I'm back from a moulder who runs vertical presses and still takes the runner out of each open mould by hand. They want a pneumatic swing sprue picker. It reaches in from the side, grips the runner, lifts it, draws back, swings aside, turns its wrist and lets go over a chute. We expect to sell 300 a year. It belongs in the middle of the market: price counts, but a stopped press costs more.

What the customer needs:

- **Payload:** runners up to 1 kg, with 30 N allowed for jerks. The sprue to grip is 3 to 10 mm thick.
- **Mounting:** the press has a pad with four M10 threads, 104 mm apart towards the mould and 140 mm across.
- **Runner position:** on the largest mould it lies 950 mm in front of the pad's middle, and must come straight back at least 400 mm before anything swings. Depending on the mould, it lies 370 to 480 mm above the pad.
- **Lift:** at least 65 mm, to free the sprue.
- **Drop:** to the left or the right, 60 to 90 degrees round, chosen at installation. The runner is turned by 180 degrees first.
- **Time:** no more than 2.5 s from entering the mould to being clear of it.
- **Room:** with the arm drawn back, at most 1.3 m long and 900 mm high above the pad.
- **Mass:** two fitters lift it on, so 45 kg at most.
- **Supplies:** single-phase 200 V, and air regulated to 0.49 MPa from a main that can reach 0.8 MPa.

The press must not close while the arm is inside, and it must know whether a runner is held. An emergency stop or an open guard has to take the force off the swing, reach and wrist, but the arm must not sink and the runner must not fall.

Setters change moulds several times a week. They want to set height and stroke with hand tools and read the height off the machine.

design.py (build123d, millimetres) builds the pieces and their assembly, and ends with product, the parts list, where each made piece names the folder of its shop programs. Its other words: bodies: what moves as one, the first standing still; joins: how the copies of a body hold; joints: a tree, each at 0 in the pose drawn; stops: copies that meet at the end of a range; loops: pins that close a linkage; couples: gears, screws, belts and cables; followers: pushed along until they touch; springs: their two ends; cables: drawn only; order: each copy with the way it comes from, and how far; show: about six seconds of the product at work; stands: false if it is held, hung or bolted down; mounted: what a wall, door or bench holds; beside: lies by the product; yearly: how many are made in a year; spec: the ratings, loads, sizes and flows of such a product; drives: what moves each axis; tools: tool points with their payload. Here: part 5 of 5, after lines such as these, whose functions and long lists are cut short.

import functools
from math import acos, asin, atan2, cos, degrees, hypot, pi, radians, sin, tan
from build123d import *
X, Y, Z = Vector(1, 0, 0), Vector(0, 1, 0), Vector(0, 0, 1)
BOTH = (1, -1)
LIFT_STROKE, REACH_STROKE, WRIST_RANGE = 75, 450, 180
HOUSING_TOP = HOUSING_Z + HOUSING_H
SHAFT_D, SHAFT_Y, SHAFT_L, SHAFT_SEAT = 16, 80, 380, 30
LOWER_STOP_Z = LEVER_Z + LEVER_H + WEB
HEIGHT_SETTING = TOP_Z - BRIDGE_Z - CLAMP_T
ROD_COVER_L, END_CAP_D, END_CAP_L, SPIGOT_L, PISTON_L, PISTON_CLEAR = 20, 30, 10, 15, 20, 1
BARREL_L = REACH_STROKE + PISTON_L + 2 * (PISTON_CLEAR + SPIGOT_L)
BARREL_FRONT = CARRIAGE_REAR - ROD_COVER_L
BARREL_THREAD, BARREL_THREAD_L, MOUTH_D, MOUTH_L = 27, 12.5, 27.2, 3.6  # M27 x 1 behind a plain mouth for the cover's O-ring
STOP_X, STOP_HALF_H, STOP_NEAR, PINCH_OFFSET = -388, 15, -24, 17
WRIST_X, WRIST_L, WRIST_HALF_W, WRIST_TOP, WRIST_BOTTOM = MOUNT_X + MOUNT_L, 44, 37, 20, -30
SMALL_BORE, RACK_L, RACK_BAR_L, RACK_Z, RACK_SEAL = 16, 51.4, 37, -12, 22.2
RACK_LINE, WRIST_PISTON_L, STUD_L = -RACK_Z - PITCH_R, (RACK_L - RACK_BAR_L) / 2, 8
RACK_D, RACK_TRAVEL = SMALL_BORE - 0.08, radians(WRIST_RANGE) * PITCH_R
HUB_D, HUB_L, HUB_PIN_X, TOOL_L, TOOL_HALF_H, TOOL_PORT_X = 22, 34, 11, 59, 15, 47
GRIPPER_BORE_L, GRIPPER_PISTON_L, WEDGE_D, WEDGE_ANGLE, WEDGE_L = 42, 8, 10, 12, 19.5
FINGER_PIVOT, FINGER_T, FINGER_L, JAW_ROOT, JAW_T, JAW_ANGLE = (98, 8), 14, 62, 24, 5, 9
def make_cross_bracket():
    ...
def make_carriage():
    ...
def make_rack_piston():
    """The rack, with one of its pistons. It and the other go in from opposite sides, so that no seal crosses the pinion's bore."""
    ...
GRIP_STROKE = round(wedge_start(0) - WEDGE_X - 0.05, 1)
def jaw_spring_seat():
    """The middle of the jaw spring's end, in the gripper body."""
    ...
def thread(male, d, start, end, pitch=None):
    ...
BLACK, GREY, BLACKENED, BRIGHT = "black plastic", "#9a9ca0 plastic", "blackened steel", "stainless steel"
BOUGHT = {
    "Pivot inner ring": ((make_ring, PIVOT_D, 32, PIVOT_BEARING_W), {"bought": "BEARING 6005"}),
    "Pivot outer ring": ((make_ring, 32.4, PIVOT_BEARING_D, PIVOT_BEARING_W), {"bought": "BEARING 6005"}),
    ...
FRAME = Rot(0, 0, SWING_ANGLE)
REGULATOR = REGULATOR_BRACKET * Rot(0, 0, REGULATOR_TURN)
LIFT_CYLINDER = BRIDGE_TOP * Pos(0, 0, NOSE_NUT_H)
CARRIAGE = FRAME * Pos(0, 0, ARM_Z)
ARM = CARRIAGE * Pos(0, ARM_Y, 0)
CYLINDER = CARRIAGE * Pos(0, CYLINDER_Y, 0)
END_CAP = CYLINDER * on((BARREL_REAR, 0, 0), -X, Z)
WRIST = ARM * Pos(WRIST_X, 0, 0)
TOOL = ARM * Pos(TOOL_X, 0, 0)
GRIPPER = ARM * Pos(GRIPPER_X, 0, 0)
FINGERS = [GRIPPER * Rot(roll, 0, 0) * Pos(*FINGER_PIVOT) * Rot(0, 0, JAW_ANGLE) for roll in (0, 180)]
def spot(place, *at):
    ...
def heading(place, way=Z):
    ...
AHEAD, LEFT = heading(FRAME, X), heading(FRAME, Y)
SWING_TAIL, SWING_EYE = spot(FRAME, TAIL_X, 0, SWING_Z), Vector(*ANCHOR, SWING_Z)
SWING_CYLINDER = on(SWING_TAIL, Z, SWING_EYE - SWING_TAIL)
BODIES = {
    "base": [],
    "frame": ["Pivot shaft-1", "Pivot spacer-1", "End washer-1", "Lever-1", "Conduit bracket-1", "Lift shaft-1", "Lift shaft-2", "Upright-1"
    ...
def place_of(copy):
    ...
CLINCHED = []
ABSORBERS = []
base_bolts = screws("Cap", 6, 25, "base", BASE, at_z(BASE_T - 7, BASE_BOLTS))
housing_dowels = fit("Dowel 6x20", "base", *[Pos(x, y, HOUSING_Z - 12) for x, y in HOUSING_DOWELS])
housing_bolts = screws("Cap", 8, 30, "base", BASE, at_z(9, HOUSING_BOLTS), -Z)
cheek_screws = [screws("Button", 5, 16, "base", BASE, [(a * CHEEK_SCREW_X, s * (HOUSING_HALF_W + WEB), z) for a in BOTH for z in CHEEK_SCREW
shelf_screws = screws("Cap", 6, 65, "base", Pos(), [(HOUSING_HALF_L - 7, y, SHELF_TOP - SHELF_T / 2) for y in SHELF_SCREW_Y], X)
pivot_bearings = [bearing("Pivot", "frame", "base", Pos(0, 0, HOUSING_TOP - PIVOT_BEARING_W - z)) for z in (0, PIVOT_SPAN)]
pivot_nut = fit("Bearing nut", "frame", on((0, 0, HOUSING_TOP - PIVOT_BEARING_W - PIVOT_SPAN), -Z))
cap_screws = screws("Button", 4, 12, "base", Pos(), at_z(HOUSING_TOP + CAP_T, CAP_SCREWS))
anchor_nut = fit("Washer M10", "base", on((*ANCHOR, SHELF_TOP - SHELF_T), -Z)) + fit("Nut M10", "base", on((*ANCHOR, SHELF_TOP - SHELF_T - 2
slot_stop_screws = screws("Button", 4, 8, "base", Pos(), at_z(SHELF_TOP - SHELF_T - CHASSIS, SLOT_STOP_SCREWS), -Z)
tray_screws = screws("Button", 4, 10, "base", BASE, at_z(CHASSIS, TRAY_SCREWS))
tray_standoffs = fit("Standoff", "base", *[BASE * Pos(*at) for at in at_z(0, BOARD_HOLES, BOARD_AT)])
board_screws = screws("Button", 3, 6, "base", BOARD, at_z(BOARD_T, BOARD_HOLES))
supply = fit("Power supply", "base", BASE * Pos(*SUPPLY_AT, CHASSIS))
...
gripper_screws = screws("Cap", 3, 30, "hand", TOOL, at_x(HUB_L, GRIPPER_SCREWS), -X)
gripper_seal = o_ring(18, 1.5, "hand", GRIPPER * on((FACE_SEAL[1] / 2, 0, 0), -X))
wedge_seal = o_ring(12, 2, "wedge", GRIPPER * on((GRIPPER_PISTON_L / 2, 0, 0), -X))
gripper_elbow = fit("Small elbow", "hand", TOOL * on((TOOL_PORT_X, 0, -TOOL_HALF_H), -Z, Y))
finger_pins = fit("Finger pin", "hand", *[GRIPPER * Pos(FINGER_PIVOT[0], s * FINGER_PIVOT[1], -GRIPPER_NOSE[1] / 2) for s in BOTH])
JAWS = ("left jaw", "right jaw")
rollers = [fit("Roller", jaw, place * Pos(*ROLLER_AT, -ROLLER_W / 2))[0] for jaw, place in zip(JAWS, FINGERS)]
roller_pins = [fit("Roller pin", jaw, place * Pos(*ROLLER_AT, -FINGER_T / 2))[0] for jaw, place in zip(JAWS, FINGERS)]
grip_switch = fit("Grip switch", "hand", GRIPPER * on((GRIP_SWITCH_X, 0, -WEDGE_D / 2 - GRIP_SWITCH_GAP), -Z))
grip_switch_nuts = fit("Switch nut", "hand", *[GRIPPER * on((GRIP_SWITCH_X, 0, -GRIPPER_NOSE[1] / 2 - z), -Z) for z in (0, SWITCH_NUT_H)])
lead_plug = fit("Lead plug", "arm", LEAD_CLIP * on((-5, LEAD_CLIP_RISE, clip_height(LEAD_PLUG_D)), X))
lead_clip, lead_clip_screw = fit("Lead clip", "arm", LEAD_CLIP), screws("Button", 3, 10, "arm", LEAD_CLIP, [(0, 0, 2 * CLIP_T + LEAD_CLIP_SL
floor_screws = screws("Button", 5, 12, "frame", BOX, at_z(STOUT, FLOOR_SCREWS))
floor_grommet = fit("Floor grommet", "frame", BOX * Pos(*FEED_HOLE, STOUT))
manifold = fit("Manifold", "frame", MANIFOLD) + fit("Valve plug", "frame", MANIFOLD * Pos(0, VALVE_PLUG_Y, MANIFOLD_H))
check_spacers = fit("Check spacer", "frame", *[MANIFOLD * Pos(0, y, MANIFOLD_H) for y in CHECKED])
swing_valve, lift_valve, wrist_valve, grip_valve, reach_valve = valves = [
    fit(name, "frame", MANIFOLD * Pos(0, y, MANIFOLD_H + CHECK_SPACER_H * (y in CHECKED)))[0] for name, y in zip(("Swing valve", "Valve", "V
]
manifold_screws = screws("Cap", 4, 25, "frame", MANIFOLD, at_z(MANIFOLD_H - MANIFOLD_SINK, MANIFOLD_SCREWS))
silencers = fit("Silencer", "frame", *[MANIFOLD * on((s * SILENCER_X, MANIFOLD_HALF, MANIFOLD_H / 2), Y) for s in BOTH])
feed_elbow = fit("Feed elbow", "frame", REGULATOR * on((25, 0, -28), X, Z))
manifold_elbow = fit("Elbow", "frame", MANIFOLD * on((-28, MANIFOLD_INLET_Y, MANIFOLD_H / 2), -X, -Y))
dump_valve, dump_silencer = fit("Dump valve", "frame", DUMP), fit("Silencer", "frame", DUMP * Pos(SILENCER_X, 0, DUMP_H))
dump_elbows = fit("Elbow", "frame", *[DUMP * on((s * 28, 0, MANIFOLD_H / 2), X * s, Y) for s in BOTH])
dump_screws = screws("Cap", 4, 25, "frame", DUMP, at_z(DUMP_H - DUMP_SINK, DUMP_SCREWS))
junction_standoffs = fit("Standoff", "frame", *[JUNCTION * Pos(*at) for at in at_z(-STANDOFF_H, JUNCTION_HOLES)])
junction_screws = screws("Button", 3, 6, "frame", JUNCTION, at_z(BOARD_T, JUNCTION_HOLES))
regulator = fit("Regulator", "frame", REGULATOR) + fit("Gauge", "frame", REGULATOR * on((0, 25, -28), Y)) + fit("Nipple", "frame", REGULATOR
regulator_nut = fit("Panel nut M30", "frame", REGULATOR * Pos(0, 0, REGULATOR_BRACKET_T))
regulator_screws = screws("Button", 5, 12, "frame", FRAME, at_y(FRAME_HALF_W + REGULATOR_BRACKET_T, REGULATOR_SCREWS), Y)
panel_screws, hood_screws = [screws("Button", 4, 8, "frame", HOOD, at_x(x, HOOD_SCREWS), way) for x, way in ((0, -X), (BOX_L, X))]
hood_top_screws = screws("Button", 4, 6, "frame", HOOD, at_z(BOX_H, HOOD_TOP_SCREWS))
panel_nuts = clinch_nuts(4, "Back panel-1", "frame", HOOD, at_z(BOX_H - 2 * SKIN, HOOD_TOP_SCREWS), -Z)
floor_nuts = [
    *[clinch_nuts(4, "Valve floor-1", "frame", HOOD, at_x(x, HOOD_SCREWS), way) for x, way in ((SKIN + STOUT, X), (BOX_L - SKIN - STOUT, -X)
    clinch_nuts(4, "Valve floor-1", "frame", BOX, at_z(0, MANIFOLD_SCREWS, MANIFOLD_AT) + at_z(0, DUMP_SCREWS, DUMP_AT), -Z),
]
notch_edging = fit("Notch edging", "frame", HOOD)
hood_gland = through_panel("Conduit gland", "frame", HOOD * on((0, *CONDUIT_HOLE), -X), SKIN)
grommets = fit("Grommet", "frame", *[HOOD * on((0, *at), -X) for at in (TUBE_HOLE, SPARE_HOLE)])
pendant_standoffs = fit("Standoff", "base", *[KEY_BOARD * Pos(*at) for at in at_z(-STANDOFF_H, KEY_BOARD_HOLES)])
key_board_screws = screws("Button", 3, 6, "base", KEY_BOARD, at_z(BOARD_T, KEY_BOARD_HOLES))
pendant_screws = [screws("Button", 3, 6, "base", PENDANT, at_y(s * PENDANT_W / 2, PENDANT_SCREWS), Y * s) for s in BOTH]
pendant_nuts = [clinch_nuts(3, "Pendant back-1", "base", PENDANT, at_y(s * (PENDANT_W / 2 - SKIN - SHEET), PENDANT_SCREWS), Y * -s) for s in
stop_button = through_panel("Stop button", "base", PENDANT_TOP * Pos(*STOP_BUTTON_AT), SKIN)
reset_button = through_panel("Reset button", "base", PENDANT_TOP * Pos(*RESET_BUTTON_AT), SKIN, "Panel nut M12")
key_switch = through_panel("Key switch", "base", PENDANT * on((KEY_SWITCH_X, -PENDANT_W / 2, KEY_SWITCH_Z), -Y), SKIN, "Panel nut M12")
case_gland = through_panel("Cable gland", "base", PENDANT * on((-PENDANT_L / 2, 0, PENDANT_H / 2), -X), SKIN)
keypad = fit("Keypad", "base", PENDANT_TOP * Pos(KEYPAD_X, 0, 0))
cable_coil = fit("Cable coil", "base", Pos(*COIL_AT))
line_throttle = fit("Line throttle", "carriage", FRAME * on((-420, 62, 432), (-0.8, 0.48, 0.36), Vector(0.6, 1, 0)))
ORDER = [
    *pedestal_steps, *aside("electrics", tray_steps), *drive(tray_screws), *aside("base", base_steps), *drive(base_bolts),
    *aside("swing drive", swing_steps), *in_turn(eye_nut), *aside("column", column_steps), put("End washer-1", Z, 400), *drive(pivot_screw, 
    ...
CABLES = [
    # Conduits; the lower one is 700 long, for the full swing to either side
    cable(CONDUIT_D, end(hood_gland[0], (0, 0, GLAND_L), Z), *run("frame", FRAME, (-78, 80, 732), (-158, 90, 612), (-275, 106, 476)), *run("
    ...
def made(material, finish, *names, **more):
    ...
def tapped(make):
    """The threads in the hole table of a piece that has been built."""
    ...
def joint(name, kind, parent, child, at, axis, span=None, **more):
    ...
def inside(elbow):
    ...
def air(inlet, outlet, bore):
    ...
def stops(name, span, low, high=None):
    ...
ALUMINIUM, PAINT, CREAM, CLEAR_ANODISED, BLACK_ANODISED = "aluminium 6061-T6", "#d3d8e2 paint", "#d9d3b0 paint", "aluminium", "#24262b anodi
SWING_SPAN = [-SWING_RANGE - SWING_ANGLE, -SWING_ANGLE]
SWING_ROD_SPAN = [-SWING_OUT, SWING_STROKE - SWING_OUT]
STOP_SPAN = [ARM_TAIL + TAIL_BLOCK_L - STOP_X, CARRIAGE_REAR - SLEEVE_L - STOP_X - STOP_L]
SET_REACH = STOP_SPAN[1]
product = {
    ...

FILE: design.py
    "pieces": {
        **made("mild steel S235", CREAM, "Foot", "Stand side", "Stand back", "Stand apron", "Deck"),
        **made("mild steel S235", PAINT, "Cheek", "Slotted plate"),
        **made("mild steel S235", "zinc steel", "Bearing cap", "End washer"),
        **made(ALUMINIUM, PAINT, "Base plate", "Pivot housing", "Top plate"),
        **made("aluminium A356", PAINT, "Lever"),
        **made("steel DC01", PAINT, "Tray", "Base cover", "Side cover", "Plug box", "Plug box floor", "Conduit bracket", "Valve floor", "Back panel", "Hood", "Near hood side", "Far hood side"),
        **made("steel DC01", "#eceef4 paint", "Pendant case", "Pendant back"),
        **made("steel DC01", "#d81e28 paint", "Pointer"),
        **made("mild steel S235", "black paint", "Regulator bracket"),
        **made("steel DC01", "zinc steel", "Flag", "Slot stop"),
        **made("steel C45", BLACKENED, "Anchor pin", "Pivot shaft", "Pivot spacer", "Outer spacer", "Stop sleeve"),
        **made("steel C45", "nickel", "Finger"),
        **made("alloy steel 42CrMo4", "steel", "Pinion", "Wedge piston"),
        **made("alloy steel 42CrMo4", "steel", "Rack piston", threads=tapped(make_rack_piston)),
        **made("alloy steel 42CrMo4", "steel", "Wrist piston", threads=[thread(True, 5, WRIST_PISTON_L + 2, WRIST_PISTON_L + STUD_L)]),
        **made("bearing steel 100Cr6", "steel", "Lift shaft"),
        **made("hardened shaft steel", "chrome", "Piston rod", "Guide pipe"),  # solid and hollow shafting, sold ground and chromed
        **made("stainless steel 304", BRIGHT, "Side pipe", "Scale"),
        **made("stainless steel 304", BRIGHT, "Barrel", threads=[thread(False, BARREL_THREAD, z + s * MOUTH_L, z + s * BARREL_THREAD_L) for z, s in zip((0, BARREL_L), BOTH)]),
        **made("aluminium 6063-T6", CLEAR_ANODISED, "Upright", "Duct upright"),
        **made(ALUMINIUM, CLEAR_ANODISED, "Lower stop", "Bushing spacer", "Piston", "Head block", "Tail block", "Wrist mount", "Tool block"),
        **made(ALUMINIUM, BLACK_ANODISED, "Stroke stop", "Wrist cover", "Gripper body"),
        **made(ALUMINIUM, "#565a62 anodised", "Wrist body", "Wrist cap"),
        **made(ALUMINIUM, BLACK_ANODISED, "Carriage", threads=tapped(make_carriage)),
        **made(ALUMINIUM, CLEAR_ANODISED, "Cross bracket", threads=tapped(make_cross_bracket)),
        **made(ALUMINIUM, BLACK_ANODISED, "Rod cover", "End cap", threads=[thread(True, BARREL_THREAD, -MOUTH_L, 0.5 - BARREL_THREAD_L)]),
        **made(ALUMINIUM, "white paint", "Pipe cap"),
        **made("spring steel", "steel", "Return spring", "Jaw spring"),
        **made("FR4", "green", "Control board", "Junction board", "Key board"),
        **made("acrylic", "#7f9c9c plastic", "Lamp window"),
        **{name: entry for name, (_, entry) in BOUGHT.items()},
    },

    "bodies": BODIES,
    "joins": [
        # Threadlocker holds the tail pin (3 N m: its seat takes the load), the set screws, the hanger rod, the barrel's threads, the wrist piston and the screws of pivot, piston, arm, wrist and gripper
        # MAG fillet welds on the pedestal, TIG corner welds on the hood
        *[[f"Stand side-{k}", other, "weld"] for k in (1, 2) for other in ("Foot-1", "Stand back-1", "Stand apron-1", "Deck-1")],
        ["Stand back-1", "Foot-1", "weld"], ["Near hood side-1", "Hood-1", "weld"], ["Far hood side-1", "Hood-1", "weld"],
        *[[name, "Base plate-1", "press"] for name in housing_dowels],
        *[[name, "Tray-1", "press"] for name in tray_standoffs + earth_stud],
        *[[name, "Pendant back-1", "press"] for name in pendant_standoffs],
        *[[name, "Valve floor-1", "press"] for name in junction_standoffs],
        *CLINCHED,
        *[[name, "Guide pipe-1", "press"] for name in pipe_bushes],
        *[[name, "Carriage-1", "press"] for name in guide_bushes],
        *[[name, "Gripper body-1", "press"] for name in finger_pins],
        *[[name, f"Finger-{k + 1}", "press"] for k, name in enumerate(roller_pins)],
        [hub_pin[0], "Tool block-1", "press"], [hub_pin[0], "Pinion-1", "press"],
        *[[band, other, "clamp"] for band, switch in zip(switch_bands, reed_switches) for other in ("Swing cylinder-1", switch)],
        ["Tail block-1", "Guide pipe-1", "clamp"], [power_switch[0], "Tray-1", "snap"],
        [lead_clip[0], lead_plug[0], "clamp"], *[[clip, wrap[0], "clamp"] for clip in clips],
        ["Side pipe-1", "Carriage-1", "glue"], ["Pipe cap-1", "Side pipe-1", "glue"],  # anaerobic retainer, which seals too
        ["Pendant back-1", cable_coil[0], "rests"],
        ["Scale-1", "Upright-1", "glue"], [keypad[0], "Pendant case-1", "glue"], ["Lamp window-1", "Pendant case-1", "glue"],
    ],
    "joints": [
        joint("swing", "hinge", "base", "frame", (0, 0, HOUSING_TOP), Z, SWING_SPAN),
        joint("swing cylinder", "hinge", "frame", "swing barrel", SWING_TAIL, Z),
        joint("swing rod", "slide", "swing barrel", "swing rod", SWING_TAIL, heading(SWING_CYLINDER, X), SWING_ROD_SPAN),
        joint("height setting", "slide", "frame", "cross bracket", spot(LIFT_CYLINDER), Z, [0, HEIGHT_SETTING], holds_by=["Cross bracket-1", "Lift shaft-1"]),
        joint("lower stop setting", "slide", "frame", "lower stop", spot(FRAME, 0, SHAFT_Y, LOWER_STOP_Z), Z, [0, HEIGHT_SETTING], after={"height setting": HEIGHT_SETTING}, holds_by=["Lower stop-1", "Lift shaft-1"]),
        joint("lift", "slide", "cross bracket", "carriage", spot(CARRIAGE), Z, [0, LIFT_STROKE]),
        # The stroke stop ends the reach at 272 where it stands, and is slid back to the tail block for the full 450
        joint("reach", "slide", "carriage", "arm", spot(ARM), AHEAD, [0, REACH_STROKE], after={"stroke setting": SET_REACH - REACH_STROKE}),
        joint("stroke setting", "slide", "arm", "stroke stop", spot(ARM, STOP_X, 0, 0), AHEAD, STOP_SPAN, holds_by=["Stroke stop-1", "Guide pipe-1"]),
        joint("wrist", "hinge", "arm", "hand", spot(TOOL), AHEAD, [0, WRIST_RANGE]),
        joint("wrist rack", "slide", "arm", "rack", spot(WRIST, WRIST_L / 2, 0, RACK_Z), LEFT, [0, RACK_TRAVEL]),
        joint("grip", "slide", "hand", "wedge", spot(GRIPPER), AHEAD, [0, GRIP_STROKE]),
        *[joint(jaw, "hinge", "hand", jaw, spot(place), -heading(place), [0, JAW_ANGLE]) for jaw, place in zip(JAWS, FINGERS)],
        *[joint(a["name"], "slide", a["on"], a["name"], spot(a["place"]), heading(a["place"]), a["range"]) for a in ABSORBERS],
    ],
    "stops": [
        *stops("swing rod", SWING_ROD_SPAN, swing_unit),
        *stops("lift", (0, LIFT_STROKE), lift_unit),
        *stops("reach", (0, REACH_STROKE), ["Head block-1", "Stop sleeve-2"], ["Stroke stop-1", "Stop sleeve-1"]),
        *stops("height setting", (0, HEIGHT_SETTING), [down_absorber[2], "Lower stop-1"], ["Cross bracket-1", "Top plate-1"]),
        *stops("lower stop setting", (0, HEIGHT_SETTING), ["Lower stop-1", "End washer-1"], ["Lower stop-1", down_absorber[2]]),
        *stops("stroke setting", STOP_SPAN, ["Stroke stop-1", "Tail block-1"], ["Stroke stop-1", "Stop sleeve-1"]),
        *stops("wrist rack", (0, RACK_TRAVEL), ["Wrist piston-1", wrist_stops[1]], ["Rack piston-1", wrist_stops[0]]),
        *stops("grip", (0, GRIP_STROKE), ["Wedge piston-1", "Tool block-1"], ["Wedge piston-1", "Gripper body-1"]),
        *[stop for a in ABSORBERS for stop in stops(a["name"], a["range"], [a["plunger"], a["case"]])],
    ],
    "loops": [{"between": ["swing rod", "base"], "at": SWING_EYE, "axis": Z}],
    "couples": [{"follows": "wrist", "drive": "wrist rack", "ratio": WRIST_RANGE / RACK_TRAVEL, "between": ["Pinion-1", "Rack piston-1"]}],
    "followers": [
        *[{"joint": jaw, "between": [roller, "Wedge piston-1"], "toward": -1} for jaw, roller in zip(JAWS, rollers)],
        *[{"joint": a["name"], "between": [a["plunger"], a["struck_by"]], "toward": 1} for a in ABSORBERS],
    ],
    "springs": [
        {"copy": "Return spring-1", "from": ["wedge", spot(GRIPPER, GRIPPER_PISTON_L, 0, 0)], "to": ["hand", spot(GRIPPER, GRIPPER_BORE_L, 0, 0)]},
        {"copy": "Jaw spring-1", "from": [JAWS[0], spot(GRIPPER, *jaw_spring_seat())], "to": [JAWS[1], spot(GRIPPER * Rot(180, 0, 0), *jaw_spring_seat())]},
    ],
    # Rated at 0.49 MPa and peak at 0.8 MPa, on the smaller face of each piston; the swing at its shortest lever arm
    "drives": [
        {"joint": "swing", "by": swing_unit, "rated": 14, "peak": 23, "speed": 130},  # only with the arm drawn back: 1.7 J with the payload
        {"joint": "lift", "by": lift_unit, "rated": 200, "peak": 330, "speed": 300},
        {"joint": "reach", "by": ["Barrel-1", "Piston-1"], "rated": 185, "peak": 300, "speed": 700},  # set at the throttles: a 1 kg runner is then stopped with 22 N on average
        {"joint": "wrist rack", "by": ["Wrist body-1", "Rack piston-1"], "rated": 98, "peak": 160, "speed": 54},  # 0.67 N m and 450 degrees a second at the wrist
        {"joint": "grip", "by": ["Gripper body-1", "Wedge piston-1"], "rated": 98, "peak": 160, "speed": 140},  # less spring and seal, 60 N at each jaw
    ],
    "tools": [{"on": "Gripper body-1", "at": spot(GRIPPER, FINGER_PIVOT[0] + FINGER_L - 12, 0, 0), "payload_kg": 1}],
    "cables": CABLES,
    "order": ORDER,
    "show": [
        {"move": {"swing": SWING_SPAN[1], "lift": LIFT_STROKE}, "seconds": 0.5},
        {"move": {"reach": SET_REACH}, "seconds": 0.6},
        {"move": {"lift": 0}, "seconds": 0.4},
        {"move": {"grip": GRIP_STROKE}, "seconds": 0.3},
        {"move": {"lift": LIFT_STROKE}, "seconds": 0.4},
        {"move": {"reach": 0}, "seconds": 0.6},
        {"move": {"swing": SWING_SPAN[0]}, "seconds": 0.9},
        {"move": {"reach": SET_REACH, "wrist rack": RACK_TRAVEL}, "seconds": 0.7},
        {"move": {"grip": 0}, "seconds": 0.3},
        {"move": {"reach": 0, "wrist rack": 0}, "seconds": 0.7},
        {"move": {"swing": 0, "lift": 0}, "seconds": 0.9},
    ],
    "stands": False,
    "mounted": ["Foot-1"],  # by four M10 bolts of the press
    "beside": cable_coil,
    "spec": {
        "grams": 36000,
        "volts": 200,
        "watts": 30,
        "loads": [{"on": "Gripper body-1", "newtons": 30, "way": [0, 0, -1]}, {"in": "Barrel-1", "bar": 8}],  # the payload at 3 g, and the highest supply pressure
        "flows": [
            air(spot(REGULATOR, -58, 0, -28), inside(feed_elbow[0]), 3),
            air(inside(tail_elbow[0]), spot(END_CAP, 0, 0, 3 - SPIGOT_L), 3),
            air(spot(place_of(pipe_fitting[0]), 0, 0, 16), inside(return_elbow[0]), 3),
            air(inside(reach_throttle[0]), spot(CYLINDER, BARREL_FRONT - 2 * SPIGOT_L, 0, 9), 1),
            air(spot(TOOL, TOOL_PORT_X, 0, 5 - TOOL_HALF_H), spot(TOOL, TOOL_L - 4, 0, 0), 2),
        ],
    },
}
